Subject: Six-axis arm for our loading cells

Hello,

We build loading cells for lathes and small machining centres. We need a six-axis robot arm with a hollow wrist that picks parts, loads machines and packs. Please plan for 500 arms a year. Our cabinet supplies 200 V servo power, 24 V for brakes and the safety stop. In usual work the arm should draw about 400 W.

Reach is 1102 mm to the wrist centre. Payload is 3.5 kg including the gripper, with its centre of gravity up to 100 mm in front of the flange and 40 mm off its axis. Repeatability should be ±0.05 mm. We need at least 250°/s at the base, 200°/s at the shoulder and 900°/s at the flange. The base should turn 150° each way.

The arm works through round loading ports, 200 mm in diameter, and must reach 400 mm into them. Its own cables must run inside. The gripper's hoses, a bundle up to 18 mm thick, must pass through the wrist. Near the gripper we need two air lines at 5 bar and eight 24 V signal wires.

Coolant splashes everywhere, so we ask for IP67, at 5 to 40 °C. Two fitters must be able to lift the arm, so it may weigh 50 kg at most. It stands on four M10 bolts on a 160 mm square. Our grippers fit ISO 9409-1-50-4-M6.

If the base axis ever runs away, the arm must stop mechanically and work again the same day after a simple repair.

The arm without its cabinet should cost us no more than 10,000 dollars to build. A shorter version may follow, and we would like to keep most of the tooling for it.

Regards,
Cell engineering

**Design reasoning**

**What the load asks of each axis**

1. **Load cases.** The payload weighs 3.5 × 9.81 = 34 N. Stretched out, it acts 550 + 502 + 73 + 100 = 1225 mm from the shoulder axis J2, which gives 42 N m. The links add an estimated 120 N m, to be confirmed by weighing, so J2 holds about 162 N m. The elbow, J3, holds about 52 N m by the same method. At J4 and J5 the lever is √(173² + 40²) = 178 mm, or 6.1 N m, and the wrist's own weight adds an estimated 0.8 N m. J6 holds 34 × 0.04 = 1.4 N m.

2. **Link lengths.** J2 stands 50 mm ahead of J1. The upper arm is 550 mm long, and the forearm runs 500 mm along a line 45 mm above J3. Reach is 50 + 550 + √(500² + 45²) = 1102 mm.

**Getting through a 200 mm port**

3. **Motors lie inside the links, beside their reducers, with toothed belts between.** A motor in line with the J5 reducer would end 50 + 19 + 98 = 167 mm from the forearm's axis. The port allows 100 mm. With belts, both wrist motors lie across the fork, 114 and 177 mm behind the wrist centre. The covers' widest corner is then about 89 mm from the axis.

4. **Strain wave reducers at every axis.** A planetary unit with one arc minute of play at J1 would move the wrist 0.00029 × 1102 = 0.32 mm, or ±0.16 mm, three times the allowed error.

| Axis | Holds, N m | Motor torque × ratio, before losses | Reducer rated, N m | Speed at 6000 rpm |
|---|---|---|---|---|
| J1 | no weight | 1.27 × 107 = 136 | 118 | 337°/s |
| J2 | 162 | 1.91 × 133 = 254 | 178 | 270°/s |
| J3 | 52 | 1.27 × 100 = 127 | 63 | 360°/s |
| J4 | 6.9 | 0.32 × 60 = 19 | 16 | 600°/s |
| J5 | 8.3 with J6's share | 0.32 × 61.5 = 20 | 10 | 585°/s |
| J6 | 1.4 | 0.32 × 23 = 7.4 | 4 | 1000°/s while J5 turns at 550°/s |

   The J1 unit's bearing is rated for 580 N m of tilt, against J2's peak of 400 N m and about 13 N m from the 50 mm offset. The output screws hold about 580, 650 and 235 N m by friction at J1 to J3, against peaks of 300, 400 and 137 N m.

**Keeping the wrist open for hoses**

5. **A mitre pair turns the flange.** The hollow size 17 unit has a 20 mm bore, but its flange is 84 mm across and the whole nose is 83 mm. So the J6 reducer sits on the J5 axis and drives a hollow mitre gear, which leaves room for a liner with a 20 mm bore.

6. **The pair must be a precision pair.** Play of 0.01 mm at the 22.5 mm pitch radius is 0.044 mm at 100 mm from the axis, or ±0.022 mm. The gears are case-hardened 16MnCr5 with ground flanks, and shims in 0.005 mm steps set the play. 

**Cables through four turning joints**

7. **J2 and J3 are forks.** The reducer sits in the left cheek. A hollow trunnion sits in the right one, carries the next link on a ball bearing and lets the harness through. The liners' bores are 30, 46, 36 and 15 mm at J1 to J4, for bundles of 18.4, 15.8, 13 and 11.2 mm.

8. **Loose loops take up the turning.** Rubber-lined clips grip the bundle on each side of J1 to J3, so no twist reaches a plug. J4 is the tightest: 190° over 0.543 m is 350°/m, and the cable is rated for 360°/m.

**A sealed shell that two people can lift**

9. **Eight sand castings in A356 aluminium.** Milling the shoulder from solid would start with a block of about 243 × 222 × 225 mm, or 33 kg. Die casting would need a steel tool for each of eight pieces, and the enclosed hollows would still need sand cores. At 500 a year and 10,000 dollars an arm, sand patterns win. They ask for 1.2° of draft from a parting at the middle plane, and 2.5 mm of stock on machined faces.

10. **The upper arm is cast root, extruded spacer and cast fork.** One long casting would need a new pattern for every reach. The 194 mm spacer is just sawn shorter. Its 112 × 108 mm section with 4 mm walls carries J2's 400 N m peak at about 7 MPa.

11. **Sealing.** Lip seals close the turning joints, and flange sealant or O-rings the machined ones. Covers and lids sit on 1.5 mm closed-cell foam. A lip, a rebate or shouldered screws stop the squeeze at 1 mm, whatever the fitter's torque.

12. **Heat.** A sealed arm has no fan. Each motor is screwed to a steel plate on a machined aluminium seat, so its heat reaches the casting.

**Stopping a runaway base**

13. **A soft block takes the blow.** The loaded arm carries an estimated 207 J at 300°/s, but a runaway motor can reach 337°/s, and then it is 207 × (337 / 300)² = 261 J. A lug on the shoulder crushes a block of soft 1050 aluminium. The motor may still push with 300 N m, which over about 9 mm, 122 mm from J1's axis, adds 300 × 0.009 / 0.122 = 22 J. That means 283 / 0.009 = 31 kN. As drawn, the block can't give that: the lug meets it over only about 12 × 10 mm, so 31 kN would be 260 MPa, against a strength of about 110 MPa. Nor can J2 take it: 31 × 0.122 = 3.8 kN m on two bearings about 70 mm apart is some 50 kN each, against about 11 kN static for the 6812. To spare these bearings the lug may push with only about 11 × 0.07 / 0.122 = 6.3 kN, of which 300 / 0.122 = 2.5 kN goes to hold the motor. So the stop must yield at a lower force, over about 261 / 3800 = 0.069 m, or 32° at the lug. The 20° beyond the 150° asked for give 43 mm of that, and the rest must lie past 170°. Then the stop and the bearings of J1 to J3 are to be tested. The block stands in a pocket and is renewed by undoing two M5 screws.

**Making**

- Base, shoulder, arm root, arm fork, elbow, forearm tube, wrist fork, wrist body: A356, sand cast, then milled.
- Arm spacer, crotch plate: 6063 extrusion, sawn.
- Seven covers: injection moulded, PC-ABS; the wrist pair is chromed ABS.
- Motor plates, panel, blanks, hatch, elbow lid, harness plate: laser-cut steel.
- Panel frame, saddle plate: laser-cut aluminium. Stop block: milled.
- Trunnions, hollow pulleys, J4 shaft: turned 7075 aluminium. Nose cap: turned 6061. Tool flange: turned stainless steel.
- Mitre pair: turned, case-hardened, then ground. Its shims: laser-cut stainless steel, lapped.
- Liners: turned acetal. Gaskets and pads: laser-cut foam and nitrile. Battery board: FR4.
- Bought: motors with brake and encoder, reducers, belts, the other pulleys, bearings, seals, connectors, cables, screws. The reducers of J2, J3, J5 and J6 have slim housings made to order.

**Assembly and service**

1. Screw the stop block and J1 reducer into the base. Bring in the J1 motor through the rear box and tension the belt.
2. Set the shoulder on J1 and screw it down through the saddle opening.
3. Lower the arm root between the cheeks. Fit reducer, motor and belt from the left, then bearing and trunnion from the right.
4. Add spacer and fork. Fit the elbow as at J2.
5. Lay the harness across the elbow and screw on its clip there. Fit the J4 reducer, forearm tube, J4 motor and wrist fork.
6. Fit the wrist body, its two drives, the mitre pair with its picked shims, and the flange. Then fit the hose liner.
7. Lay the rest of the harness and close the other clips with each joint at mid range. Fit the covers, panel and hatch.

For service, the J2, J3, J5 and J6 belts come off behind their side covers. Before any belt from J2 to J6 comes off, take off the load and prop the arm, as an axis without its belt is free to fall. A hatch under the base reaches the J1 plate screws once the arm is off the floor, and a lid under the elbow reaches the J4 plugs.

**Check against the brief**

- Reach: met, 1102 mm.
- Payload 3.5 kg at the stated offset: holding it is met at J4 to J6 on the torques above. At J2 and J3 it is to be confirmed by weighing, with the weight of the brakes asked for below included, as each has only 8 N m to spare: an estimated 162 against 170 N m and 52 against 60 N m rated at the joint. The torques in a fast cycle are to be tested.
- Repeatability ±0.05 mm: to be tested.
- Speeds: met, 300, 230 and 1000°/s against 250, 200 and 900°/s.
- Base ±150°: met, ±170°. Past 130° with the upper arm far forward the controller must keep the arm off the connector box, which is 182 mm high. With the upper arm 38° below level, its underside, 41 mm from its axis, still passes the box's corner, 135 mm out from J2, at 345 − 135 × tan 38° − 41 / cos 38° = 187 mm. The elbow's axis is then only 345 − 550 × sin 38° = 6 mm above the floor, so the elbow would strike the floor first.
- Port: met as drawn, about 178 mm across against 200 mm, and 482 mm from flange to elbow against 400 mm. The width is to be checked again with the brakes asked for below.
- Own cables inside: met, through the liners' bores above. Hose bundle: met in the bore, 20 mm; its turn aside in the 40 mm or so behind the wrist is to be tested.
- Air and signals: met, two ports and a ten-pole socket on the forearm.
- IP67 and 5 to 40 °C: to be tested.
- Mass: met, 39 kg against 50 kg, which leaves 11 kg for the added brakes.
- Floor bolts and gripper face: met, four 11 mm holes on a 160 mm square, and four M6 threads on a 50 mm circle round a 31.5 mm recess.
- 200 V and 24 V supply: met, six 200 V motors with 24 V brakes; the safety stop in the cabinet cuts both. 400 W in usual work: to be tested.
- Runaway stop: missed as drawn, on the sums in 13. It must be redrawn with more travel and a lower force, then tested.
- 10,000 dollars: not costed; quotes are needed before release. Sand castings, the extruded spacer, three motor sizes and stock belts serve it.
- Shorter version: met for the upper arm, by a shorter spacer and tie bolts.

Weak spots I accept, except that the two with tests stay open until these are passed:

- J1 and J4 cable twist is close to the rating and needs a life test.
- Bending J5 also turns the flange, and the controller must correct for it.
- With J4 turned, J3 must stop 10° short of its lower end.
- The harness runs through the J1 and J4 belts, so it is unplugged to change them.
- The mitre play changes with temperature, which is to be tested from 5 to 40 °C.

**An arm that hangs on its belts**

The brakes act through the belts, so a broken belt frees its axis, and the arm or its load can fall on someone. Holding the arm when a belt breaks is missed. Before release, J2 to J6 need brakes on the reducers' side of the belts, and the model has only the ones in the motors. On the input shafts they must hold at least 162 / 100 = 1.6 N m at J2, 52 / 80 = 0.65 N m at J3, 6.9 / 50 = 0.14 N m at J4, 8.3 / 80 = 0.10 N m at J5 and 1.4 / 30 = 0.05 N m at J6.

Two things have to be worked out. One is the brakes' place: past the input shafts the covers leave only 2 to 3 mm at J3, J5 and J6, and the wrist must still pass the port. The other is how the controller notices a broken belt in time, as the encoders sit on the motors.

design.py (build123d, millimetres) builds the pieces and their assembly, and ends with product, the parts list, where each made piece names the folder of its shop programs. Its other words: bodies: what moves as one, the first standing still; joins: how the copies of a body hold; joints: a tree, each at 0 in the pose drawn; couples: gears, screws, belts and cables; cables: drawn only; order: each copy with the way it comes from, and how far; show: about six seconds of the product at work; stands: false if it is held, hung or bolted down; mounted: what a wall, door or bench holds; yearly: how many are made in a year; spec: the ratings, loads, sizes and flows of such a product; drives: what moves each axis; tools: tool points with their payload; unit: two parts of one bought reducer or screw. Part 1 of 5:

FILE: design.py
"""Six-axis industrial arm with a hollow wrist: 1102 mm reach, 3.5 kg payload."""

import functools
import math
from typing import NamedTuple

from build123d import *


# ---------------------------------------------------------------- axes and pose
J2_X, J2_Z = 50, 345  # shoulder axis, ahead of J1 and above the floor
UPPER_ARM = 550  # J2 to J3
J4_Z = 45  # forearm axis above J3
FOREARM = 500  # J3 to the wrist centre
FLANGE_X = 73  # wrist centre to the tool flange
SWIVEL, LEAN, DROOP, BEND = 36, 3.5, 11.5, 66  # base against arm; upper arm from upright; forearm from level; wrist
LEFT, RIGHT = 1, -1  # the left side mirrors the right one

BASE = Rot(0, 0, SWIVEL)
SHOULDER = Location()
ARM = Pos(J2_X, 0, J2_Z) * Rot(0, LEAN, 0)
ELBOW = Pos((ARM * Pos(0, 0, UPPER_ARM)).position) * Rot(0, DROOP, 0)
FORE = ELBOW * Pos(0, 0, J4_Z)
WRIST = FORE * Pos(FOREARM, 0, 0) * Rot(0, BEND, 0)

# ---------------------------------------------------------------- shop sizes
STOCK = 2.5  # on the machined faces of castings
DRAFT = math.tan(math.radians(1.2))  # all castings part at y = 0, where their faces rise to a low ridge
LEAD = 0.5  # lead-in chamfer
PRESS = 0.03  # off the seat of a bearing's outer ring, N7
GASKET, GASKET_GAP = 1, 0.8  # rubber under small flanges, and as squeezed
FOAM, FOAM_GAP = 1.5, 1  # self-adhesive closed-cell foam under covers and lids, and the gap that a lip, rebate or shouldered screws keep for it
COVER_LIP, FOAM_BAND = 1, 3.8  # the lip on which a moulded cover stands; the foam that passes inside each screw
COVER_SEAT = 4  # casting to the heads of the cover screws; their shoulders land on the casting, so the plastic bears the foam's push only
PITCH = {3: 0.5, 4: 0.7, 5: 0.8, 6: 1, 8: 1.25}
CLEAR = {3: 3.4, 4: 4.5, 5: 5.5, 6: 6.6, 8: 9, 10: 11}
HEAD = {3: (5.5, 2.5), 4: (7, 3), 5: (8.5, 4), 6: (10, 5), 8: (13, 6)}  # ISO 4762: head, key
WASHER = {4: (4.3, 9, 0.8), 5: (5.3, 10, 1), 6: (6.4, 12, 1.6)}  # ISO 7089: bore, outside, thickness
BONDED_SEAL = (3.05, 4.1, 6.4, 1, 0.1)  # for M3: bore of the rubber lip and of the steel ring, outside, thickness, and how far the lip stands proud
SHOULDERED = "shouldered"  # a screw with a plain shoulder, 1 mm thicker than its thread and as long as its grip
MARK_D, MARK_DEPTH = 2, 1  # each axis is mastered at its zero by a pair of drilled marks
UP = (Align.CENTER, Align.CENTER, Align.MIN)
DOWN = (Align.CENTER, Align.CENTER, Align.MAX)
CUT = Mode.SUBTRACT
FLIP = Rot(180, 0, 0)


# ---------------------------------------------------------------- drawing aids
def facing(origin, z, x):
    return Location(Plane(origin, x_dir=x, z_dir=z))


def side(hand, y, x=0, z=0):
    """A place on a link's left or right side, looking outward."""
    return facing((x, hand * y, z), (0, hand, 0), (1, 0, 0))


def sided(hand, points):
    """Points (x, z) of a side view, as a place from side() counts them."""
    return [(x, -hand * z) for x, z in points]


def ahead(x, z=0):
    return facing((x, 0, z), (1, 0, 0), (0, 1, 0))


def behind(x, z=0):
    return facing((x, 0, z), (-1, 0, 0), (0, -1, 0))


def polar(radius, degrees, centre=(0, 0)):
    return centre[0] + radius * math.cos(math.radians(degrees)), centre[1] + radius * math.sin(math.radians(degrees))


def ring(diameter, count, start=0):
    return [polar(diameter / 2, start + 360 * k / count) for k in range(count)]


def corners(x, y):
    return [(x, -y), (x, y), (-x, y), (-x, -y)]


def oblong(width, height, radius, x=0, y=0):
    return [(x + u, y + v, radius) for u, v in corners(width / 2 - radius, height / 2 - radius)]


def section(half, low, high, r_low, r_high, keel=1):
    """A rounded box section; the faces at low and high fall away from the parting by the draft, the low one keel times as much."""
    ridge = 30
    return [(half - r_low, low + r_low, r_low), (half - r_high, high - r_high, r_high), (0, high + (half - r_high) * DRAFT - ridge, ridge),
            (r_high - half, high - r_high, r_high), (r_low - half, low + r_low, r_low), (0, low - (half - r_low) * DRAFT * keel + ridge, ridge)]


def arcs(circles, inset=0):
    """An outline is a band drawn anticlockwise round circles (x, y, r), hollow where r is negative: its arcs as centre, radius, start, sweep."""
    normals = [math.degrees(math.atan2(b[1] - a[1], b[0] - a[0]) - math.acos((a[2] - b[2]) / math.dist(a[:2], b[:2])))
               for a, b in zip(circles, circles[1:] + circles[:1])]
    found = []
    for (x, y, r), start, end in zip(circles, normals[-1:] + normals, normals):
        sweep = (end - start) % 360 if r > 0 else -((start - end) % 360)
        radius = max(r - inset, 1) if r > 0 else r - inset
        shift = (r - inset - radius) / math.cos(math.radians(sweep / 2))
        found.append((polar(shift, start + sweep / 2, (x, y)), radius, start, sweep))
    return found


def outline(circles, inset=0):
    bows = [[polar(r, start + sweep * part, centre) for part in (0, 0.5, 1)] for centre, r, start, sweep in arcs(circles, inset)]
    return Wire([edge for a, b in zip(bows, bows[1:] + bows[:1]) for edge in (Edge.make_three_point_arc(*a), Edge.make_line(a[2], b[0]))])


def on_rim(circles, inset, spots):
    """The points of an inset outline that lie nearest to the spots."""
    rim = outline(circles, inset)
    return [(round(p.X, 1), round(p.Y, 1)) for p in (rim.closest_points(Vertex(*spot, 0))[0] for spot in spots)]


def lofted(place, levels, ruled=True):
    """A solid through outlines, each given as height, circles, inset."""
    return Solid.make_loft([outline(circles, inset).moved(place * Pos(0, 0, height)) for height, circles, inset in levels], ruled)


def prism(place, circles, low, high, inset=0):
    return Solid.extrude(Face(outline(circles, inset)), (0, 0, high - low)).moved(place * Pos(0, 0, low))


def drafted(circles, half, inset=0):
    """A side outline carried across a link, with draft to both sides."""
    return lofted(side(RIGHT, 0), [(-half, circles, inset), (0, circles, inset - half * DRAFT), (half, circles, inset)])


def turned(profile, place=Location()):
    """A solid of revolution from (radius, z) points."""
    return Solid.revolve(Face(Wire.make_polygon([(r, 0, z) for r, z in profile])), 360, Axis.Z).moved(place)


def rod(place, diameter, low, high, taper=0):
    return turned([(0, low), (diameter / 2, low), (diameter / 2 - taper * (high - low), high), (0, high)], place)


def block(x0, x1, y0, y1, z0, z1):
    return Solid.make_box(abs(x1 - x0), abs(y1 - y0), abs(z1 - z0), Plane((min(x0, x1), min(y0, y1), min(z0, z1))))


def ridged(low, high, half):
    """A slab between two heights with draft on both faces."""
    points = [(-half, low), (0, low - half * DRAFT), (half, low), (half, high), (0, high + half * DRAFT), (-half, high)]
    return Solid.extrude(Face(Wire.make_polygon([(-200, y, z) for y, z in points])), (400, 0, 0))


def pocket(circles, hand, seam, floor, rim, bolts):
    """The cast hollow under a side cover, with a boss where the gasket passes inside each screw."""
    top = seam + STOCK + 1
    bosses = [rod(side(hand, 0, x, z), bolts.m + 2 * FOAM_BAND + 3, floor - 1, top + 1, 0.03) for x, z in bolts.points]
    return lofted(side(RIGHT, 0), [(-hand * floor, circles, rim + 0.8), (-hand * top, circles, rim)]).cut(*bosses)


def crown(rows, spans, drop=0):
    """All that lies under a cover's outer face; rows give z and the (x, height) points across, spans the points between creases."""
    wires = []
    for z, *points in rows:
        top = [Vector(x, drop - height, z) for x, height in points]
        foot = [top[-1], Vector(top[-1].X, -40, z), Vector(top[0].X, -40, z), top[0]]
        wires.append(Wire([Edge.make_spline(top[a:b + 1]) for a, b in spans] + [Edge.make_line(p, q) for p, q in zip(foot, foot[1:])]))
    return Solid.make_loft(wires)


class Bolts(NamedTuple):
    """Screws in a pattern; place lies on the joint face and looks toward the heads."""
    place: Location
    points: list
    m: int
    length: float
    grip: float
    through: float = 0  # wall of a thread that runs right through
    kind: str = "ISO4762"
    washer: float = 0  # its share of the grip

    @property
    def hole(self):
        return CLEAR[self.m + (self.kind == SHOULDERED)]

    @property
    def thread(self):
        return math.ceil(self.through + 2 * PITCH[self.m] if self.through else self.length - self.grip + 1.5 * PITCH[self.m])

    @property
    def drilled(self):
        return self.thread + math.ceil(2 * PITCH[self.m])

    def spots(self, z=0):
        return [self.place * Pos(x, y, z) for x, y in self.points]

    def heads(self, link=Location()):
        return [link * spot for spot in self.spots(self.grip)]

    def seats(self, link=Location()):
        return [link * spot for spot in self.spots(self.grip - self.washer)]

    def moved(self, place):
        return self._replace(place=place * self.place)

    def tapped(self):
        r, core = self.m / 2, (self.m - PITCH[self.m]) / 2
        profile = [(0, 0.5), (r, 0.5), (r, -self.thread), (core, -self.thread), (core, -self.drilled), (0, -self.drilled - 0.36 * core)]
        return [turned(profile, spot) for spot in self.spots()]

    def clear(self):
        return [rod(spot, self.hole, -1, self.grip + 1) for spot in self.spots()]

    def threads(self):
        return [{"male": False, "d": self.m, "pitch": PITCH[self.m], "from": list(a.position), "to": list(b.position)}
                for a, b in zip(self.spots(), self.spots(-self.through or -self.thread))]


class Seat(NamedTuple):
    """A stepped bore: (diameter, depth) from its mouth inward. The steps whose numbers stand in fits have a lead-in and are bored."""
    place: Location
    steps: list
    fits: tuple = ()
    above: float = STOCK + 2

    def solid(self):
        profile, top = [(0, self.above)], 0
        for k, (diameter, depth) in enumerate(self.steps):
            r, lead = diameter / 2, LEAD * (k in self.fits)
            profile += [(r + lead, self.above)] * (k == 0) + [(r + lead, -top)] * bool(k or lead) + [(r, -top - lead)] * bool(lead) + [(r, -depth)]
            top = depth
        return turned(profile + [(0, -top)], self.place)


class Dowels(NamedTuple):
    """ISO 2338 pins, half in each of two pieces."""
    place: Location
    points: list
    d: float = 6
    length: float = 12

    @property
    def depth(self):
        return self.length / 2 + 1

    @property
    def slot(self):
        """In the loose piece the second hole is a slot that points at the first: its two centres."""
        (x0, y0), (x1, y1) = self.points
        return [polar(reach, math.degrees(math.atan2(y1 - y0, x1 - x0)), (x1, y1)) for reach in (-0.5, 0.5)]

    def holes(self, loose=False):
        holes = [rod(self.place * Pos(x, y), self.d, -self.depth, self.depth) for x, y in self.points]
        return [holes[0], prism(self.place, [(x, y, self.d / 2) for x, y in self.slot], -self.depth, self.depth)] if loose else holes

    def pins(self, link):
        return [link * self.place * Pos(x, y, -self.length / 2) for x, y in self.points]


def witness(*places, diameter=MARK_D):
    """Mastering marks and drilled dimples; each place lies on the face and looks out of it."""
    r = diameter / 2
    return [turned([(0, 1.5), (r, 1.5), (r, -MARK_DEPTH), (0, -MARK_DEPTH - 0.6 * r)], place) for place in places]


P_CLIP_W, P_CLIP_T, P_CLIP_LINER, P_CLIP_WIDE = 12, 0.8, 1.5, 14.4  # P-clip: the band's width and thickness; the rubber's thickness and width
P_CLIP_BEND, P_CLIP_HOLE, P_CLIP_GAP = 1.5, 5.3, 0.2  # inner radius of the upper leg's bend; screw hole; between the legs
P_CLIPS = {18: (15, 7.49, 297), 15: (14.5, 6.74, 293), 12: (13.5, 5.93, 289)}  # bundle: its axis to the screw; straight rubber on the lower leg; its sweep round the loop
CLIP_BOSS = 15


class Clip(NamedTuple):
    """A rubber-lined P-clip that grips the harness part of the way along a straight run; up looks from its foot to the screw's head."""
    d: int
    run: list
    part: float
    up: tuple

    def point(self, beyond=0):
        start, along = Vector(self.run[0]), Vector(self.run[1]) - Vector(self.run[0])
        return start + along * self.part + along.normalized() * beyond

    @property
    def bolt(self):
        up = Vector(self.up)
        foot = facing(self.point() - up * (self.d / 2 + P_CLIP_LINER + P_CLIP_T), up, (self.point(1) - self.point()).cross(up))
        return Bolts(foot * Pos(P_CLIPS[self.d][0], 0), [(0, 0)], 4, 10, 2 * P_CLIP_T + P_CLIP_GAP + WASHER[4][2], washer=WASHER[4][2])  # an M4 head passes the loop

    @property
    def foot(self):
        return self.bolt.place * Pos(-P_CLIPS[self.d][0], 0)

    def boss(self):
        return rod(self.bolt.place * FLIP, CLIP_BOSS, 0, 13, -0.05)

    def lug(self, reach):
        """A boss that hangs on a wall beyond the screw."""
        return prism(self.bolt.place, [(x, 0, CLIP_BOSS / 2) for x in (0, reach)], -self.bolt.drilled - 2, 0)


# ---------------------------------------------------------------- bought drive units
class Reducer(NamedTuple):
    """A closed strain wave unit. z = 0 is the flange's face on the output side; the output looks up."""
    flange_d: float
    flange_t: float
    pcd: float
    count: int
    m: int
    body_d: float
    nose: float  # housing above the flange
    face: float  # output face
    out_d: float
    out_pcd: float
    out_count: int
    out_m: int
    rear: float  # housing below z = 0
    end: float  # input end below z = 0
    in_d: float
    bore: float = 0
    in_pcd: float = 0
    in_m: int = 0
    out_start: float = 0

    def flange_bolts(self, length, through=0, count=0, grip=0):
        return Bolts(FLIP, ring(self.pcd, count or self.count, 180 / self.count), self.m, length, grip or self.flange_t, through)

    def rear_bolts(self, length, through=0):
        return Bolts(Pos(0, 0, -self.flange_t), ring(self.pcd, self.count, 180 / self.count), self.m, length, self.flange_t, through)

    def output_bolts(self, length, web, washers=False):
        washer = WASHER[self.out_m][2] if washers else 0
        return Bolts(Pos(0, 0, self.face), ring(self.out_pcd, self.out_count, self.out_start), self.out_m, length, web + washer, washer=washer)

    def input_bolts(self, length, grip):
        return Bolts(Pos(0, 0, -self.end) * FLIP, ring(self.in_pcd, 6), self.in_m, length, grip)


HOLLOW_32 = Reducer(147, 11, 132, 12, 5, 115, 11, 14, 97, 72, 12, 5, 43.5, 50.5, 54, 36, 45, 4, 15)
SIZE_32 = Reducer(114, 8, 104, 12, 5, 94, 37, 40, 78, 60, 12, 6, 14, 27, 14)  # its flange is the circular spline; the bearing lies ahead of the cup
SIZE_25 = Reducer(90, 7, 81, 12, 4, 72, 24, 28, 58, 44, 8, 5, 12, 26, 14)  # likewise
SIZE_17 = Reducer(84, 5, 74, 12, 3, 64, 12, 16, 54, 40, 8, 4, 25, 30, 42, 20, 34, 3)
SIZE_14 = Reducer(66, 5, 58, 8, 3, 50, 19, 22, 36, 23, 6, 4, 8, 19, 8)
WEB = 7  # of a casting under the output screws of J1 to J3, machined on both faces
OUTPUT_BOLTS = {HOLLOW_32: HOLLOW_32.output_bolts(16, WEB, True), SIZE_32: SIZE_32.output_bolts(20, WEB, True), SIZE_25: SIZE_25.output_bolts(16, WEB, True),
                SIZE_17: SIZE_17.output_bolts(20, 12), SIZE_14: SIZE_14.output_bolts(12, 5)}
INPUT_BOLTS = {HOLLOW_32: HOLLOW_32.input_bolts(12, 6), SIZE_17: SIZE_17.input_bolts(10, 5)}
UNIT_GAP = 0.4  # between the turning and the fixed parts of a unit
O_RING, O_RING_Z = 2, 3  # cord, and its groove's place on a reducer's pilot
SHAFT_FLAT = 0.5
POWER, SIGNAL = 1, -1


class Plug(NamedTuple):
    """A keyed plug along x, each part as length, width and height; its crimped contacts are clipped in after the lead is threaded.
    Its hood lets the lead out straight, or toward the motor's rear."""
    body: tuple
    nose: tuple
    rib: int  # above or below, so that it goes into its own socket only
    lead: float


LARGE_PLUG = Plug((12, 16, 18), (6, 12, 14), POWER, 7)  # 4 x 0.75 + 2 x 0.35 mm2
SMALL_PLUG = Plug((8, 12, 16), (4, 9, 13), POWER, 4)  # 4 x 0.25 + 2 x 0.14 mm2, ETFE cores
SIGNAL_PLUG = Plug((3, 9, 10), (4, 7, 6.4), SIGNAL, 3)


class Motor(NamedTuple):
    """An AC servo motor with brake and encoder. z = 0 is the flange's face; the shaft looks up."""
    square: float
    flange_t: float
    pilot: float
    pcd: float
    m: int
    shaft_d: float
    shaft: float
    plate_t: float
    stator: float
    brake: float
    encoder: float = 20

    @property
    def length(self):
        return self.stator + self.brake + self.encoder

    @property
    def bolts(self):
        return Bolts(FLIP, ring(self.pcd, 4, 45), self.m, self.flange_t + self.plate_t, self.flange_t, self.plate_t)

    def socket(self, k):
        """The mouth of the socket for power and brake (POWER) or for the encoder (SIGNAL); it looks along x."""
        return 0.3 * self.square, k * 0.16 * self.square, self.encoder / 2 - self.length

    def plug(self, k):
        return SIGNAL_PLUG if k == SIGNAL else LARGE_PLUG if self.square > 40 else SMALL_PLUG


FRAME_60, FRAME_40 = (60, 7, 50, 70, 5, 14, 30, 5), (40, 6, 30, 46, 4, 8, 19, 4)
MOTOR_600, MOTOR_400, MOTOR_100 = Motor(*FRAME_60, 72, 28), Motor(*FRAME_60, 62, 28), Motor(*FRAME_40, 52, 26)
SLIDE = 1.5  # a motor plate moves this far each way to tension its belt
TOOTH = {5: (0.57, 2.16, 1.5, 9, 12), 3: (0.38, 1.2, 1, 6, 9)}  # HTD pitch: cord above the tips, groove depth, groove radius, belt, pulley width


class Belt(NamedTuple):
    """A toothed belt from the reducer's pulley at the origin to the motor's on +x."""
    pitch: int
    large: int
    small: int
    length: int

    def radius(self, teeth):
        return teeth * self.pitch / (2 * math.pi)

    @property
    def centres(self):
        spare, step = (self.length - (self.large + self.small) * self.pitch / 2) / 4, self.radius(self.large - self.small)
        return spare + math.sqrt(spare ** 2 - step ** 2 / 2)

    @property
    def slant(self):
        return math.asin(self.radius(self.large - self.small) / self.centres)

    def point(self, s, out):
        """The point s along the cord, clockwise from where it leaves the large pulley, and out from it."""
        r1, r2, a = self.radius(self.large), self.radius(self.small), self.slant
        run, wrap = self.centres * math.cos(a), r2 * (math.pi - 2 * a)
        if s < run:
            return (r1 + out) * math.sin(a) + s * math.cos(a), (r1 + out) * math.cos(a) - s * math.sin(a)
        if s < run + wrap:
            return polar(r2 + out, 90 - math.degrees(a + (s - run) / r2), (self.centres, 0))
        if s < 2 * run + wrap:
            x, y = self.point(2 * run + wrap - s, out)
            return x, -y
        return polar(r1 + out, math.degrees(a - (s - 2 * run - wrap) / r1) - 90)

    @property
    def phases(self):
        """How far the large and the small pulley are turned to take the teeth."""
        x1, y1 = self.point(self.length - self.pitch / 2, 0)
        x2, y2 = self.point((self.centres // self.pitch + 2.5) * self.pitch, 0)
        return math.degrees(math.atan2(y1, x1)), math.degrees(math.atan2(y2, x2 - self.centres))


class Drive(NamedTuple):
    """Motor, belt and reducer of one axis, in the frame of the link that carries them."""
    link: Location
    seat: Location  # of the reducer
    unit: Reducer
    motor: Motor
    belt: Belt
    toward: tuple  # from the reducer to the motor
    pulley_z: float  # near face of both pulleys, behind the reducer's z = 0
    motor_z: float  # face of the motor, likewise
    motor_turn: float = 0
    opposed: bool = False  # the motor's shaft looks toward the reducer

    @property
    def run(self):
        """On the reducer's axis, looking along its input, x toward the motor."""
        return facing(self.seat.position, -self.seat.z_axis.direction, self.toward)

    @property
    def mount(self):
        return self.run * Pos(self.belt.centres, 0, self.motor_z) * Rot(180 * self.opposed, 0, self.motor_turn)

    @property
    def large(self):
        return self.run * Pos(0, 0, self.pulley_z) * Rot(0, 0, self.belt.phases[0])

    @property
    def small(self):
        return self.run * Pos(self.belt.centres, 0, self.pulley_z) * Rot(0, 0, self.belt.phases[1])

    @property
    def rotor(self):
        return self.small * Pos(0, 0, self.motor_z - self.pulley_z) * Rot(180 * self.opposed, 0, 0)

    @property
    def input(self):
        return self.large * Pos(0, 0, -self.pulley_z) * FLIP

    @property
    def band(self):
        return self.run * Pos(0, 0, self.pulley_z + TOOTH[self.belt.pitch][4] / 2)


# Motor plates and their slots
PLATE_60 = [(25, -25, 6), (25, 25, 6), (7, 37.5, 6), (-7, 37.5, 6), (-25, 25, 6), (-25, -25, 6), (-7, -37.5, 6), (7, -37.5, 6)]
PLATE_60_SLOTS = corners(7, 37.5)
PLATE_J1_EARS = 20  # ahead of the motor
PLATE_J1_SLOTS = [(x + PLATE_J1_EARS, y) for x, y in PLATE_60_SLOTS]
PLATE_J1 = [*((x, y, 8) for x, y in PLATE_J1_SLOTS[:3]), (-25, 25, 6), (-25, -25, 6), (*PLATE_J1_SLOTS[3], 8)]
PLATE_J2 = [(39, -23, 8), (39, 7, 8), (9, 40, 8), (-17, 40, 8), (-24, 23, 7), (-24, -24, 7)]
PLATE_J2_SLOTS = [(39, -20), (39, 6), (8, 40), (-16, 40)]
PLATE_40 = [(15, -16, 6), (15, 16, 6), (0, 27, 7), (-15, 16, 6), (-15, -16, 6), (0, -27, 7)]
PLATE_40_SLOTS = [(0, 27), (0, -27)]

# ---------------------------------------------------------------- base
BARREL_D, BASE_TOP, BASE_WALL = 192, 187, 8
FOOT, FOOT_T, FOOT_R, FOOT_PITCH, FOOT_RELIEF, FOOT_PAD = 190, 15, 13, 160, 5, 66
FOOT_HOLES = corners(FOOT_PITCH / 2, FOOT_PITCH / 2)  # for M10 floor bolts
LEDGE_Y, LEDGE_HALF, LEDGE_LOW, LEDGE_TOP = 97, 40, 7, 21  # locating ledge on each side of the foot
BOX_X, BOX_HALF, BOX_LOW, BOX_TOP, NECK_HALF = -154, 81, 8, 182, 63
BOX_KNEES, BOX_RIM, BOX_FLANGE, BOX_BLEND, FOOT_BLEND = (-135, -98), 13, 16, 8, 6
BOX_R, BOX_EAVES, BOX_EARS = 5, 10, (-145, -142)  # the top edges are well rounded up to the flange, whose corners stand out as ears
BOX_SWELL = 51  # from the ears the box narrows to its neck in one blended sweep
PANEL_OUTLINE = oblong(2 * BOX_HALF, BOX_TOP - BOX_LOW, BOX_R, y=(BOX_LOW + BOX_TOP) / 2)
J1_Z, DECK_T, CHANNEL_Z = 186, 9, 12.5
# The J1 motor's pulley, shaft and key stand clear of the reducer's housing, also with the plate pushed in; its sockets look forward, over the hatch
J1 = Drive(BASE, Pos(0, 0, J1_Z), HOLLOW_32, MOTOR_400, Belt(5, 40, 30, 350), (-1, 0, 0), 44.5, 62.5, 180, opposed=True)
DECK_Z = J1_Z - HOLLOW_32.flange_t
J1_SEAT = Seat(Pos(0, 0, BASE_TOP), [(HOLLOW_32.flange_d + 1, BASE_TOP - DECK_Z), (HOLLOW_32.body_d, BASE_TOP - DECK_Z + DECK_T + 1)], (1,))
J1_FLANGE_BOLTS = HOLLOW_32.rear_bolts(20, DECK_T).moved(J1.seat)
# The J1 motor's plate lies on two cast ribs, which take its heat; a long key reaches its screws through the hatch
J1_PLATE_BOLTS = Bolts(J1.mount * Pos(0, 0, MOTOR_400.plate_t) * FLIP, PLATE_J1_SLOTS, 4, 14, MOTOR_400.plate_t)
J1_RIBS, J1_RIB = [J1_PLATE_BOLTS.place * Pos(PLATE_J1_EARS, hand * PLATE_60_SLOTS[0][1]) for hand in (LEFT, RIGHT)], oblong(26, 12, 5.5)
BASE_RUN = [(-8, 56, 44), (58, 56, 44)]  # of the harness
BASE_CLIP = Clip(18, BASE_RUN, 0.12, (0, 0, -1))
HATCH, LID_RIM = [(0, 0, 77), (-74, 37.5, 10), (-74, -37.5, 10)], 11  # the opening, and how far a lid reaches past it
HATCH_BOLTS = Bolts(Pos(0, 0, FOOT_RELIEF) * FLIP, on_rim(HATCH, -6, [(84, 0), (42, 72), (42, -72), (-40, 72), (-40, -72), (-90, 25), (-90, -25)]),
                    4, 8.5, FOAM_GAP + 1.5, 7, SHOULDERED)
LEDGE_BOLTS = [Bolts(side(hand, LEDGE_Y), sided(hand, [(-33, 15), (-22, 11), (22, 11), (33, 15)]), 4, 4, 0) for hand in (LEFT, RIGHT)]
# The J1 stop block is of soft aluminium. In a runaway the lug crushes it, which takes up the 207 J of the loaded arm at full speed; it is then renewed.
STOP_R, STOP_SIZE, STOP_CORNER = 125.5, (19, 24, 27), 2.5  # deep enough for that, and for its screws
STOP_SUNK, STOP_PLAY = 10, 0.1  # it stands in a pocket, whose wall it meets before its screws
STOP_BOSS, STOP_RIB = oblong(36, 44, 8, 1.5), oblong(12, 2 * BOX_HALF, 2, -4)  # round the pocket, and across the box under its roof
STOP_AT, LUG_TAPER, STOP_NOSE, STOP_PAD = 171, 20, 4.4, (10, 10, 2)  # the lug meets a pad at STOP_AT degrees, flat on flat
STOP_TAPER = 180 - STOP_AT + LUG_TAPER
STOP = Rot(0, 0, 180) * Pos(STOP_R, 0, BOX_TOP - STOP_SUNK)
STOP_END, STOP_SIDE = STOP_SIZE[0] / 2 - STOP_CORNER, STOP_SIZE[1] / 2 - STOP_CORNER
STOP_KNEE = (STOP_SIDE - STOP_NOSE) / math.tan(math.radians(STOP_TAPER)) - STOP_END
STOP_OUTLINE = [(x, hand * y, STOP_CORNER) for hand in (RIGHT, LEFT) for x, y in ((-STOP_END, STOP_NOSE), (STOP_KNEE, STOP_SIDE), (STOP_END, STOP_SIDE))[::-hand]]
STOP_BOLTS = Bolts(STOP, [(4.5, -6.5), (4.5, 6.5)], 5, 35, STOP_SIZE[2], DECK_T - 1)
J1_PADS = [STOP * Pos((STOP_KNEE - STOP_END) / 2, hand * (STOP_NOSE + STOP_SIDE) / 2, STOP_SIZE[2] - STOP_PAD[1] / 2) * Rot(0, 0, hand * STOP_TAPER)
           * side(hand, STOP_CORNER) for hand in (LEFT, RIGHT)]
STOP_MARK = Pos(-STOP_END, 0, STOP_SIZE[2])
FRAME_T, PANEL_T, BLANK_T, FRAME_LAND = 12, 3, 1.5, 9  # inside its land the frame has a rebate for the panel's gasket
FRAME_OUTLINE = oblong(2 * BOX_HALF, BOX_TOP - BOX_LOW, 20, y=(BOX_LOW + BOX_TOP) / 2)
FRAME_REBATE = [(x, y, r - FRAME_LAND) for x, y, r in FRAME_OUTLINE]
PANEL_STACK = FRAME_T + PANEL_T
PANEL = behind(BOX_X - PANEL_STACK)  # the panel's outer face; its x runs to the robot's right
PANEL_BACK = PANEL * Pos(0, 0, -PANEL_T)
PANEL_BOLTS = Bolts(behind(BOX_X), [(y, z) for y in (-75, 0, 75) for z in (14, 95, 176) if (y, z) != (0, 95)], 4, 22, PANEL_STACK)
SOCKETS = [(-35, 52), (35, 52)]  # motor cable, encoder cable
SOCKET_OUTLINE, SOCKET_T, SOCKET_SCREWS, SOCKET_D, SOCKET_CAP = oblong(48, 48, 4), 4, corners(19.5, 19.5), 36, (43, 24)
PLUG_THREAD, PLUG_FROM, PLUG_SPIGOT, PLUG_END = 32, 6, 14, 22  # of the harness plug behind each socket
SOCKET_BOLTS = Bolts(PANEL, [(x + u, z + v) for x, z in SOCKETS for u, v in SOCKET_SCREWS], 3, 8, GASKET_GAP + SOCKET_T, PANEL_T)
UNIONS, UNION_D = [(-45, 108), (-3, 108), (-24, 87)], 14  # two air lines and the purge port
BLANKS, BLANK_OUTLINE, BLANK_HOLE = [(37, 149), (37, 106)], oblong(35, 41, 2), 20
BLANK_SCREWS = [[(0, 15), (0, -15)], corners(12, 15)]
BLANK_BOLTS = [Bolts(PANEL * Pos(x, z), screws, 3, 6, GASKET_GAP + BLANK_T, PANEL_T) for (x, z), screws in zip(BLANKS, BLANK_SCREWS)]
BOARD_AT, BOARD_PITCH, BOARD_POST, BOARD_T = (-24, 135), 42, 10, 1.6
BOARD_OUTLINE = oblong(84, 46, 3, y=8)
BOARD = PANEL_BACK * Pos(*BOARD_AT, -BOARD_POST) * Rot(0, 180, 0)
BOARD_HOLES = [(-BOARD_PITCH / 2, 0), (BOARD_PITCH / 2, 0)]
BOARD_PLUGS = [(22, 22), (-22, 22)]  # from the battery and to the encoders
POST_BOLTS = Bolts(PANEL_BACK * Pos(*BOARD_AT), BOARD_HOLES, 3, 8, PANEL_T + BONDED_SEAL[3], washer=BONDED_SEAL[3])
POST_STUD = 6  # the posts' studs pass the board and hold the battery on it
BATTERY_SIZE, CELL, CELL_PITCH = (64, 30, 20), (14.5, 25), 15  # holder for four 1/2 AA cells, IEC 14250
BATTERY_THREADS = Bolts(FLIP, BOARD_HOLES, 3, POST_STUD, BOARD_T)
# Protective earth: a screw with a lock washer on a bare spot face in the connector box, and a weld stud on the panel's back
LOCK_WASHER, EARTH_NUT, EARTH_STUD = (4.1, 7.6, 0.9), (7, 3.2), (10, 5.5, 1)  # DIN 127 B; ISO 4032; ISO 13918 PT: length, flange, its height
EARTH_BOLT = Bolts(behind(-124) * Pos(-55, 31), [(0, 0)], 4, 10, 0.8 + LOCK_WASHER[2], washer=LOCK_WASHER[2])
EARTH_SEAT = Seat(EARTH_BOLT.place, [(16, 0)])
PANEL_STUD = PANEL_BACK * Pos(0, 32) * Rot(0, 180, 0)


def base_shape():
    ears = [(BOX_X - STOCK, BOX_HALF, BOX_R), (BOX_EARS[0], BOX_HALF, BOX_R), (BOX_EARS[1], BOX_HALF, BOX_EAVES)]
    swell = [(BOX_EARS[1] + BOX_SWELL * t, BOX_HALF - (BOX_HALF - NECK_HALF) * t * t * (3 - 2 * t), BOX_EAVES) for t in (k / 6 for k in range(7))]
    flange, *neck = (lofted(ahead(0), [(x, section(half, BOX_LOW, BOX_TOP, BOX_R, top), 0) for x, half, top in rows], rows is not swell)
                     for rows in (ears, swell, [swell[-1], (-50, NECK_HALF, BOX_EAVES)]))
    box = flange + neck
    with BuildPart() as shape:
        with BuildPart() as barrel:
            Cylinder(BARREL_D / 2, 3 * BASE_TOP)
            add(box)
            fillet(barrel.edges(Select.NEW), BOX_BLEND)
            add(ridged(FOOT_T - 6, BASE_TOP + STOCK, BARREL_D / 2), mode=Mode.INTERSECT)
        with BuildPart() as foot:
            Box(2 * FOOT, 2 * FOOT, FOOT_T - 0.2, align=UP)
            Cylinder(BARREL_D / 2, 2 * FOOT_T, align=UP)
            fillet(foot.edges().filter_by(GeomType.CIRCLE).sort_by(Axis.Z)[0], FOOT_BLEND)
            add(ridged(-STOCK, FOOT_T, FOOT / 2))
            add(prism(Rot(0, 0, 90), section(FOOT / 2, -FOOT / 2, FOOT / 2, FOOT_R, FOOT_R), -10, 3 * FOOT_T), mode=Mode.INTERSECT)
        add([box, drafted(oblong(2 * LEDGE_HALF, LEDGE_TOP - LEDGE_LOW, 4, y=(LEDGE_TOP + LEDGE_LOW) / 2), LEDGE_Y + STOCK)])
    return shape.part


def base_core(prints=0):
    inner, floor = BARREL_D / 2 - BASE_WALL, BOX_LOW + 4
    with BuildPart() as core:
        add(rod(Location(), 2 * inner, floor, BASE_TOP - BASE_WALL))
        fillet(core.edges().filter_by(GeomType.CIRCLE), 4)
        halves = zip((BOX_X + BOX_FLANGE, *BOX_KNEES, -40), (BOX_HALF, BOX_HALF, NECK_HALF, NECK_HALF))
        add(lofted(ahead(0), [(x, section(half, BOX_LOW, BOX_TOP, 9, 9), BASE_WALL - 0.3) for x, half in halves]))
        add(prism(Location(), oblong(60, 50, 8, -108), CHANNEL_Z, 30))  # the J1 motor's way in
        add(rod(Location(), HOLLOW_32.flange_d + 9, DECK_Z - DECK_T, BASE_TOP), mode=CUT)
        add([prism(rib, J1_RIB, rib.position.Z - BASE_TOP, STOCK) for rib in J1_RIBS], mode=CUT)
        bore, flange = HOLLOW_32.body_d / 2 - STOCK, HOLLOW_32.flange_d / 2 - 2
        add(turned([(0, DECK_Z - 20), (bore, DECK_Z - 20), (bore, DECK_Z + STOCK), (flange, DECK_Z + STOCK), (flange, BASE_TOP + 8 + prints),
                    (0, BASE_TOP + 8 + prints)]))
        add(prism(Location(), HATCH, -8 - prints, floor + 6))
        add(prism(ahead(0), section(BOX_HALF, BOX_LOW, BOX_TOP, 20, 20), BOX_X - 6 - prints, BOX_X + BOX_FLANGE + 4, BOX_RIM))
        add([prism(STOP, circles, -STOP_BOLTS.through, STOP_SUNK) for circles in (STOP_BOSS, STOP_RIB)], mode=CUT)
        add([prism(EARTH_BOLT.place, oblong(12, 26, 5.5, y=-7), -20, STOCK), BASE_CLIP.lug(20)], mode=CUT)
    return core.part


def make_base():
    with BuildPart() as base:
        add(base_shape())
        add(base_core(), mode=CUT)
        add([block(-120, 120, -120, 120, BASE_TOP, 220), block(-120, 120, -120, 120, -20, 0), block(-200, BOX_X, -100, 100, 0, 200)], mode=CUT)
        add([block(-60, 60, hand * LEDGE_Y, hand * 110, 0, 30) for hand in (LEFT, RIGHT)], mode=CUT)
        with BuildSketch(Plane.XY.offset(FOOT_RELIEF)):  # only the corners stand on the floor, and the hatch lies between them
            Rectangle(2 * FOOT_PAD, 240)
            Rectangle(240, 2 * FOOT_PAD)
        extrude(amount=-10, mode=CUT)
        with Locations([(x, y, FOOT_T) for x, y in FOOT_HOLES]):
            Cylinder(10, 5, align=UP, mode=CUT)
            Hole(CLEAR[10] / 2, FOOT_T)
        add([J1_SEAT.solid(), EARTH_SEAT.solid(), prism(STOP, STOP_OUTLINE, 0, STOP_SIZE[2], -STOP_PLAY)], mode=CUT)
        add([prism(rib, J1_RIB, 0, STOCK + 1, -1) for rib in J1_RIBS], mode=CUT)
        for bolts in (J1_FLANGE_BOLTS, J1_PLATE_BOLTS, HATCH_BOLTS, STOP_BOLTS, PANEL_BOLTS, EARTH_BOLT, BASE_CLIP.bolt, *LEDGE_BOLTS):
            add(bolts.tapped(), mode=CUT)
    return base.part


def lid(opening, bolts):
    with BuildPart() as sheet:
        add(prism(Location(), opening, 0, bolts.grip - FOAM_GAP, -LID_RIM))
        with Locations(bolts.points):
            Hole(bolts.hole / 2)
    return sheet.part


def make_hatch():
    return lid(HATCH, HATCH_BOLTS)


def gasket(circles, outer, inner, bolts):
    """A foam band that passes inside the screws."""
    r = bolts.m / 2 + 0.6
    with BuildPart() as sheet:
        add(prism(Location(), circles, 0, FOAM, outer))
        add(prism(Location(), circles, 0, FOAM, inner).cut(*(rod(Pos(screw), 2 * (r + FOAM_BAND), 0, FOAM) for screw in bolts.points)), mode=CUT)
        for screw, outside in zip(bolts.points, on_rim(circles, outer - 3, bolts.points)):
            add(prism(Location(), [(*screw, r), (*outside, r)], 0, FOAM), mode=CUT)
    return sheet.part


def make_hatch_gasket():
    return gasket(HATCH, -LID_RIM, 1, HATCH_BOLTS)


def make_panel_frame():
    with BuildPart() as frame:
        add(prism(Location(), PANEL_OUTLINE, 0, FRAME_T))
        add([prism(Location(), FRAME_OUTLINE, 0, FRAME_T, BOX_RIM), prism(Location(), FRAME_REBATE, FRAME_T - FOAM_GAP, FRAME_T + 1)], mode=CUT)
        with Locations(PANEL_BOLTS.points):
            Hole(CLEAR[4] / 2)
    return frame.part


def make_panel_gasket():
    with BuildPart() as sheet:
        add(prism(Location(), FRAME_OUTLINE, 0, FOAM, FRAME_LAND + 0.2))
        add(prism(Location(), FRAME_OUTLINE, 0, FOAM, BOX_RIM + 0.5), mode=CUT)
    return sheet.part


def make_panel():
    with BuildPart() as panel:
        add(prism(Location(), PANEL_OUTLINE, -PANEL_T, 0, 0.5))
        for points, diameter in ((PANEL_BOLTS.points, CLEAR[4]), (SOCKETS, SOCKET_D + 0.6), (UNIONS, UNION_D + 0.4), (BLANKS, BLANK_HOLE),
                                 ([(BOARD_AT[0] + x, BOARD_AT[1] + y) for x, y in BOARD_HOLES], CLEAR[3])):
            with Locations(points):
                Hole(diameter / 2)
        for bolts in (SOCKET_BOLTS, *BLANK_BOLTS):
            add(bolts.moved(PANEL.inverse()).tapped(), mode=CUT)
    return panel.part


def blank(screws):
    with BuildPart() as plate:
        add(prism(Location(), BLANK_OUTLINE, 0, BLANK_T))
        with Locations(screws):
            Hole(CLEAR[3] / 2)
    return plate.part


def make_upper_blank():
    return blank(BLANK_SCREWS[0])


def make_lower_blank():
    return blank(BLANK_SCREWS[1])


def flange_gasket(circles, opening, screws):
    with BuildPart() as sheet:
        add(prism(Location(), circles, 0, GASKET))
        add(opening, mode=CUT)
        with Locations(screws):
            Hole(CLEAR[3] / 2)
    return sheet.part


def make_socket_gasket():
    return flange_gasket(SOCKET_OUTLINE, rod(Location(), SOCKET_D + 0.6, 0, GASKET), SOCKET_SCREWS)


def make_blank_gasket():
    return flange_gasket(BLANK_OUTLINE, rod(Location(), BLANK_HOLE, 0, GASKET), BLANK_SCREWS[0] + BLANK_SCREWS[1])


def make_union_gasket():
    with BuildPart() as washer:
        Cylinder(9.5, GASKET, align=UP)
        Hole(UNION_D / 2 + 0.2)
    return washer.part


def make_stop_block():
    with BuildPart() as stop:
        add(prism(Location(), STOP_OUTLINE, 0, STOP_SIZE[2]))
        with Locations(STOP_BOLTS.points):
            Hole(STOP_BOLTS.hole / 2)
        add(witness(STOP_MARK), mode=CUT)
    return stop.part


def buffer(size):
    with BuildPart() as pad:
        add(prism(Location(), oblong(*size[:2], 2), 0, size[2]))
    return pad.part


def make_stop_pad():
    return buffer(STOP_PAD)


def make_battery_board():
    with BuildPart() as board:
        add(prism(Location(), BOARD_OUTLINE, 0, BOARD_T))
        with Locations(BOARD_HOLES):
            Hole(1.6)
    return board.part


# ---------------------------------------------------------------- shoulder
DISC_D, DISC_LOW, DISC_TOP = 222, 189, 202
DISC_SLOPE, DISC_ROUND = 0.25, 2  # its top is a shallow cone with a rounded rim, flat under the covers
CHEEK_R, CHEEK_IN, CHEEK_BOSS, CHEEK_FLOOR, CHEEK_SEAM, CHEEK_RIM = 68.5, 56, 49, 60.5, 80, 8.5
J2_Y, J2_MOTOR_ANGLE = 62, 53.5
LUG_R, LUG_TIP, LUG_NOSE, LUG_BLEND = 128, 3, 3.5, 5  # the J1 stop lug in front, which is blended into the disc
MARK_R, MARK_TOP = 114.5, 207  # the zero mark behind
SADDLE_Z, SADDLE_SLOPE, SADDLE_PLATE, SADDLE_FRONT = 279, 8, 2.5, 323  # x + z stays under SADDLE_FRONT, for the arm at 135 degrees
SHOULDER_FLOOR = 211  # it carries the arm's overturning moment, and is 11 thick or more outside the J1 screws' seat
# Ribs tie the floor to the front wall and, under the J2 motor, to the rear one, so that it doesn't bend at the J1 screws
FLOOR_RIBS, FLOOR_RIB_T, FLOOR_RIB_Y = ([(45, 200, 2), (70, 200, 2), (70, 250, 2), (45, 218, 2)], [(-45, 200, 2), (-45, 213, 2), (-85, 253, 2), (-100, 200, 2)]), 7, (-21, 0, 21)
SHOULDER_WINDOW = [(40, 226, 10), (40, 257, 10), (-44, 265, 10), (-44, 226, 10)]  # for the harness
J2 = Drive(SHOULDER, side(LEFT, J2_Y, J2_X, J2_Z) * FLIP, SIZE_32, MOTOR_600, Belt(5, 40, 30, 425),
           (-math.cos(math.radians(J2_MOTOR_ANGLE)), 0, -math.sin(math.radians(J2_MOTOR_ANGLE))), 15, 0, J2_MOTOR_ANGLE - 180)
J2_TRUNNION = side(RIGHT, J2_Y, J2_X, J2_Z) * FLIP
J2_MOTOR_X, _, J2_MOTOR_Z = J2.mount.position
J2_FLANGE_BOLTS = SIZE_32.flange_bolts(16, J2_Y - CHEEK_BOSS).moved(J2.seat)
J2_TRUNNION_BOLTS = SIZE_32.flange_bolts(16, J2_Y - CHEEK_BOSS, 6, 5).moved(J2_TRUNNION)._replace(kind="ISO7380")  # the harness slides over their round heads
J2_PLATE_BOLTS = Bolts(J2.mount, sided(LEFT, PLATE_J2_SLOTS), 4, 10, MOTOR_600.plate_t, J2_Y - CHEEK_IN + 2)
J2_SEATS = [Seat(side(hand, CHEEK_SEAM, J2_X, J2_Z), [(SIZE_32.flange_d + 1, CHEEK_SEAM - J2_Y), (SIZE_32.body_d, CHEEK_SEAM - CHEEK_BOSS + 1)], (1,))
            for hand in (LEFT, RIGHT)]
J2_PLATE_SEAT = [(x + J2_MOTOR_X, z + J2_MOTOR_Z, r + 2) for x, z, r in PLATE_J2]
SEAL_J1, SEAL_32, BEARING_32 = (115, 125, 6), (94, 104, 6), (60, 78, 10)  # bore, outside, width
LINER_COLLAR, J1_COLLAR = 3, 56
J1_OUTPUT_BOLTS = OUTPUT_BOLTS[HOLLOW_32].moved(J1.seat)
J1_PILOT = J1_Z + HOLLOW_32.face - DISC_LOW
J1_OUTPUT_SEAT = Seat(Pos(0, 0, DISC_LOW) * FLIP, [(143, 3), (SEAL_J1[1], 9), (HOLLOW_32.out_d, J1_PILOT), (J1_COLLAR, J1_PILOT + LINER_COLLAR),
                                                   (50, SHOULDER_FLOOR - DISC_LOW + 1)], (1, 2, 3))
J1_SCREW_SEAT = Seat(J1_OUTPUT_BOLTS.place * Pos(0, 0, WEB), [(83, 0)], above=6)
J2_HEAD = side(LEFT, 0, *polar(SLIDE, J2_MOTOR_ANGLE, polar(MOTOR_600.pcd / 2, 45, (J2_MOTOR_X, J2_MOTOR_Z))))  # of the upper front motor screw, belt slack
SADDLE = Pos(0, 0, SADDLE_Z) * Rot(0, SADDLE_SLOPE, 0)
SADDLE_OUTLINE, SADDLE_OPENING, SADDLE_SINK = oblong(102, 94, 8), oblong(82, 81, 10), 6.8  # the lid over the J1 screws, bedded in flange sealant
SADDLE_BOLTS = Bolts(SADDLE, [(x, y) for x in (-45.5, 45.5) for y in (-30, 0, 30)], 3, 10, SADDLE_PLATE, 9, "ISO10642")
J2_PAD, J2_PAD_SIZE = Pos(68.5, 0, SADDLE_FRONT - 68.5) * Rot(0, 45, 0), (22, 56, 8)  # just past the front end of J2
J2_BUMPER, J2_BUMPER_SIZE = SADDLE * Pos(-57.5, 0), (11, 50, 5)  # just past the rear end, over the rear wall

J1_MARK, J2_MARK = Pos(3 - MARK_R, 0, MARK_TOP), ahead(J2_X + CHEEK_R - 3.4, J2_Z) * Pos((CHEEK_BOSS + CHEEK_IN) / 2, 0)
SHOULDER_RUN = [(28, -84, 246), (J2_X, -84, J2_Z)]  # of the harness
SHOULDER_CLIP = Clip(18, SHOULDER_RUN, 0.35, (0, -1, 0))


def cheek(foot=DISC_TOP + 2, r=5):
    """Side outline of the shoulder's cheeks and covers."""
    return [(r - 70, foot + r, r), (68 - r, foot + r, r), (128, 235, -60), (J2_X, J2_Z, CHEEK_R), (72, 266, 137)]


CHEEK_SCREWS = on_rim(cheek(), 4.5, [(-62, 209), (-48, 309), (2, 389), (79, 400), (111, 334), (73, 272), (61, 209)])
CHEEK_BOLTS = [Bolts(side(hand, CHEEK_SEAM), sided(hand, CHEEK_SCREWS), 4, 12, COVER_SEAT, kind=SHOULDERED) for hand in (LEFT, RIGHT)]


def shoulder_disc(low):
    r, tip, rim = DISC_D / 2, LUG_R - LUG_TIP, DISC_TOP + 0.5
    root = LUG_NOSE + (tip - 100) * math.tan(math.radians(LUG_TAPER))
    with BuildPart() as disc:
        with BuildSketch(Plane.XY.offset(low - 5)) as plan:
            Circle(r)
            add(Face(outline([(tip, -LUG_NOSE, LUG_TIP), (tip, LUG_NOSE, LUG_TIP), (100, root, LUG_TIP), (100, -root, LUG_TIP)])))
            fillet([corner for corner in plan.vertices() if abs(math.hypot(corner.X, corner.Y) - r) < 0.01 and corner.X > 100], LUG_BLEND)
        extrude(amount=60)
        add(turned([(0, low - 5), (r + 20, low - 5), (r + 20, rim - 20 * DISC_SLOPE), (r - 55, rim + 55 * DISC_SLOPE), (0, rim + 55 * DISC_SLOPE)]),
            mode=Mode.INTERSECT)
        fillet(disc.faces().filter_by(GeomType.CONE)[0].edges().filter_by(lambda edge: math.hypot(*tuple(edge @ 0.5)[:2]) > r - 1), DISC_ROUND)
        add(ridged(low, 2 * DISC_TOP, r), mode=Mode.INTERSECT)
        add([block(-r, r, hand * (CHEEK_SEAM + STOCK), hand * 2 * r, DISC_TOP - 1, 2 * DISC_TOP) - ridged(low, DISC_TOP, r + 5) for hand in (LEFT, RIGHT)], mode=CUT)
    return disc.part


def shoulder_shape():
    low = DISC_LOW - STOCK
    with BuildPart() as shape:
        add([shoulder_disc(low), drafted(cheek(DISC_LOW + 4), CHEEK_SEAM + STOCK)])
        add(drafted(oblong(14, MARK_TOP - low, 2, 7 - MARK_R, (MARK_TOP + low) / 2), 8))
        with BuildPart():  # the swell behind, round the J2 motor
            add(turned([(0, DISC_LOW), (109, DISC_LOW), (109, DISC_TOP), (97, 213), (62, 290), (0, 290)]))
            add(block(-120, -40, -74, 74, DISC_LOW + 5, 300), mode=Mode.INTERSECT)
        add([pocket(cheek(), hand, CHEEK_SEAM, CHEEK_FLOOR, CHEEK_RIM, CHEEK_BOLTS[1]) for hand in (LEFT, RIGHT)], mode=CUT)
        add([rod(side(hand, 0, J2_X, J2_Z), SIZE_32.flange_d + 8, CHEEK_FLOOR - 1, J2_Y + 2, 0.2) for hand in (LEFT, RIGHT)])
        add([lofted(side(RIGHT, 0), [(1 - CHEEK_FLOOR, J2_PLATE_SEAT, -5), (-J2_Y - 2, J2_PLATE_SEAT, -4)]), SHOULDER_CLIP.boss()])
    return shape.part


def shoulder_gap():
    """The room between the cheeks."""
    slope = math.tan(math.radians(SADDLE_SLOPE))
    knee = (SADDLE_FRONT - SADDLE_Z) / (1 - slope)
    with BuildPart() as gap:
        with BuildSketch(Plane.XZ):
            Polygon((-120, SADDLE_Z + 120 * slope), (knee, SADDLE_FRONT - knee), (80, SADDLE_FRONT - 80), (160, SADDLE_FRONT - 80), (160, 460), (-120, 460),
                    align=None)
        extrude(amount=CHEEK_IN, both=True)
        add([rod(side(hand, 0, J2_X, J2_Z) * FLIP, 2 * CHEEK_R - 6, -CHEEK_IN - 1, -CHEEK_BOSS, 0.1) for hand in (LEFT, RIGHT)], mode=CUT)
        add(rod(J2_HEAD * FLIP, 23, -CHEEK_IN - 1, -CHEEK_BOSS, 0.1), mode=CUT)
    return gap.part


def shoulder_core(prints=0):
    reach = CHEEK_SEAM + 4 + prints
    with BuildPart() as core:
        add(prism(side(RIGHT, 0), [(-58, SHOULDER_FLOOR + 5, 5), (58, SHOULDER_FLOOR + 5, 5), (55, 247, 8), (44, 258, 8), (-52, 277, 5)],
                  -CHEEK_IN + 0.5, CHEEK_IN - 0.5))
        add(rod(J2_HEAD, 12, CHEEK_BOSS, CHEEK_IN - 0.5))
        with BuildPart():
            add(turned([(0, SHOULDER_FLOOR), (88, SHOULDER_FLOOR), (90, 216), (61, 280), (0, 280)]))
            add(block(-120, -40, -CHEEK_IN + 3, CHEEK_IN - 3, 0, 300), mode=Mode.INTERSECT)
        add([prism(side(RIGHT, -y), rib, -FLOOR_RIB_T / 2, FLOOR_RIB_T / 2) for rib in FLOOR_RIBS for y in FLOOR_RIB_Y], mode=CUT)
        add(block(-80, -41, -CHEEK_IN, CHEEK_IN, J2_MOTOR_Z + 33, 300), mode=CUT)  # the ledge under the bumper and the rear screws
        add([prism(SADDLE, SADDLE_OPENING, -15, 5), prism(side(RIGHT, 0), oblong(34, 64, 4, J2_MOTOR_X + 1, J2_MOTOR_Z), -CHEEK_IN, -38)])  # with room for the motor to slide
        add(rod(Location(), 44, DISC_LOW - 8 - prints, SHOULDER_FLOOR + 5))
        add(lofted(side(RIGHT, 0), [(y, oblong(65, 65, 9, J2_MOTOR_X, J2_MOTOR_Z), abs(y) * DRAFT - 1.2) for y in (-reach, -J2_Y + 10)]))
        add(lofted(side(RIGHT, 0), [(y, SHOULDER_WINDOW, abs(y) * DRAFT - 1.2) for y in (J2_Y - 10, reach)]))
        bore = SIZE_32.body_d / 2 - STOCK
        add([turned([(0, 0), (bore, 0), (bore - 0.5, J2_Y + 2), (bore - 2, reach), (0, reach)], side(hand, 0, J2_X, J2_Z)) for hand in (LEFT, RIGHT)])
    return core.part


def make_shoulder():
    with BuildPart() as shoulder:
        add(shoulder_shape())
        add([shoulder_gap(), shoulder_core()], mode=CUT)
        add([block(-150, 150, -150, 150, 170, DISC_LOW), *(block(-100, 150, hand * CHEEK_SEAM, hand * 100, DISC_TOP + 1, 450) for hand in (LEFT, RIGHT))],
            mode=CUT)
        add([seat.solid() for seat in (J1_OUTPUT_SEAT, J1_SCREW_SEAT, *J2_SEATS)] + witness(J1_MARK, J2_MARK), mode=CUT)
        add(prism(side(RIGHT, 0), J2_PLATE_SEAT, -CHEEK_SEAM - 1, -J2_Y), mode=CUT)
        add(J1_OUTPUT_BOLTS.clear(), mode=CUT)
        for bolts in (J2_FLANGE_BOLTS, J2_TRUNNION_BOLTS, J2_PLATE_BOLTS, SADDLE_BOLTS, SHOULDER_CLIP.bolt, *CHEEK_BOLTS):
            add(bolts.tapped(), mode=CUT)
    return shoulder.part


def make_saddle_plate():
    with BuildPart() as plate:
        add(prism(Location(), SADDLE_OUTLINE, 0, SADDLE_PLATE))
        with Locations([(x, y, SADDLE_PLATE) for x, y in SADDLE_BOLTS.points]):
            CounterSinkHole(CLEAR[3] / 2, SADDLE_SINK / 2, counter_sink_angle=90)
    return plate.part


def make_saddle_pad():
    return buffer(J2_PAD_SIZE)


def make_saddle_bumper():
    return buffer(J2_BUMPER_SIZE)


def make_shoulder_gasket():
    return gasket(cheek(), COVER_LIP + 0.2, CHEEK_RIM, CHEEK_BOLTS[1])


# ---------------------------------------------------------------- upper arm
ARM_X, ARM_DEPTH, ARM_HALF, ARM_R, ARM_WALL = -15, 112, 54, 14, 4
SPACER_LOW, SPACER_TOP = 113, 307
HUB_R, HUB_HALF, NECK_Z, NECK_WAIST = 66, 47, 66, 42
ACROSS = Rot(0, 0, 90)  # sections of the upper arm: their height runs to the rear
TIE_HOLES = [(ARM_X + x, y) for x, y in corners(43, 17.5)]
FORK_HOLES = [(ARM_X + x, y) for x, y in corners(41, 36)]
FORK_FLOOR, FORK_CROTCH, FORK_IN, FORK_POCKET, FORK_SEAM, FORK_RIM = 10, 408, 56, 60.5, 80, 7
FORK_WAY, FORK_HAUNCH = 41, (30, 8)  # half the opening in the fork's floor; the haunches on the bars beside it, which feed the cheeks as they freeze
TIE_ACCESS, TIE_SUNK = 14, 10
TIE_BOLTS = Bolts(Pos(0, 0, SPACER_LOW), TIE_HOLES, 8, 200, SPACER_TOP - SPACER_LOW - TIE_SUNK)
FLOOR_BOLTS = Bolts(Pos(0, 0, SPACER_TOP), FORK_HOLES, 8, 25, FORK_FLOOR)
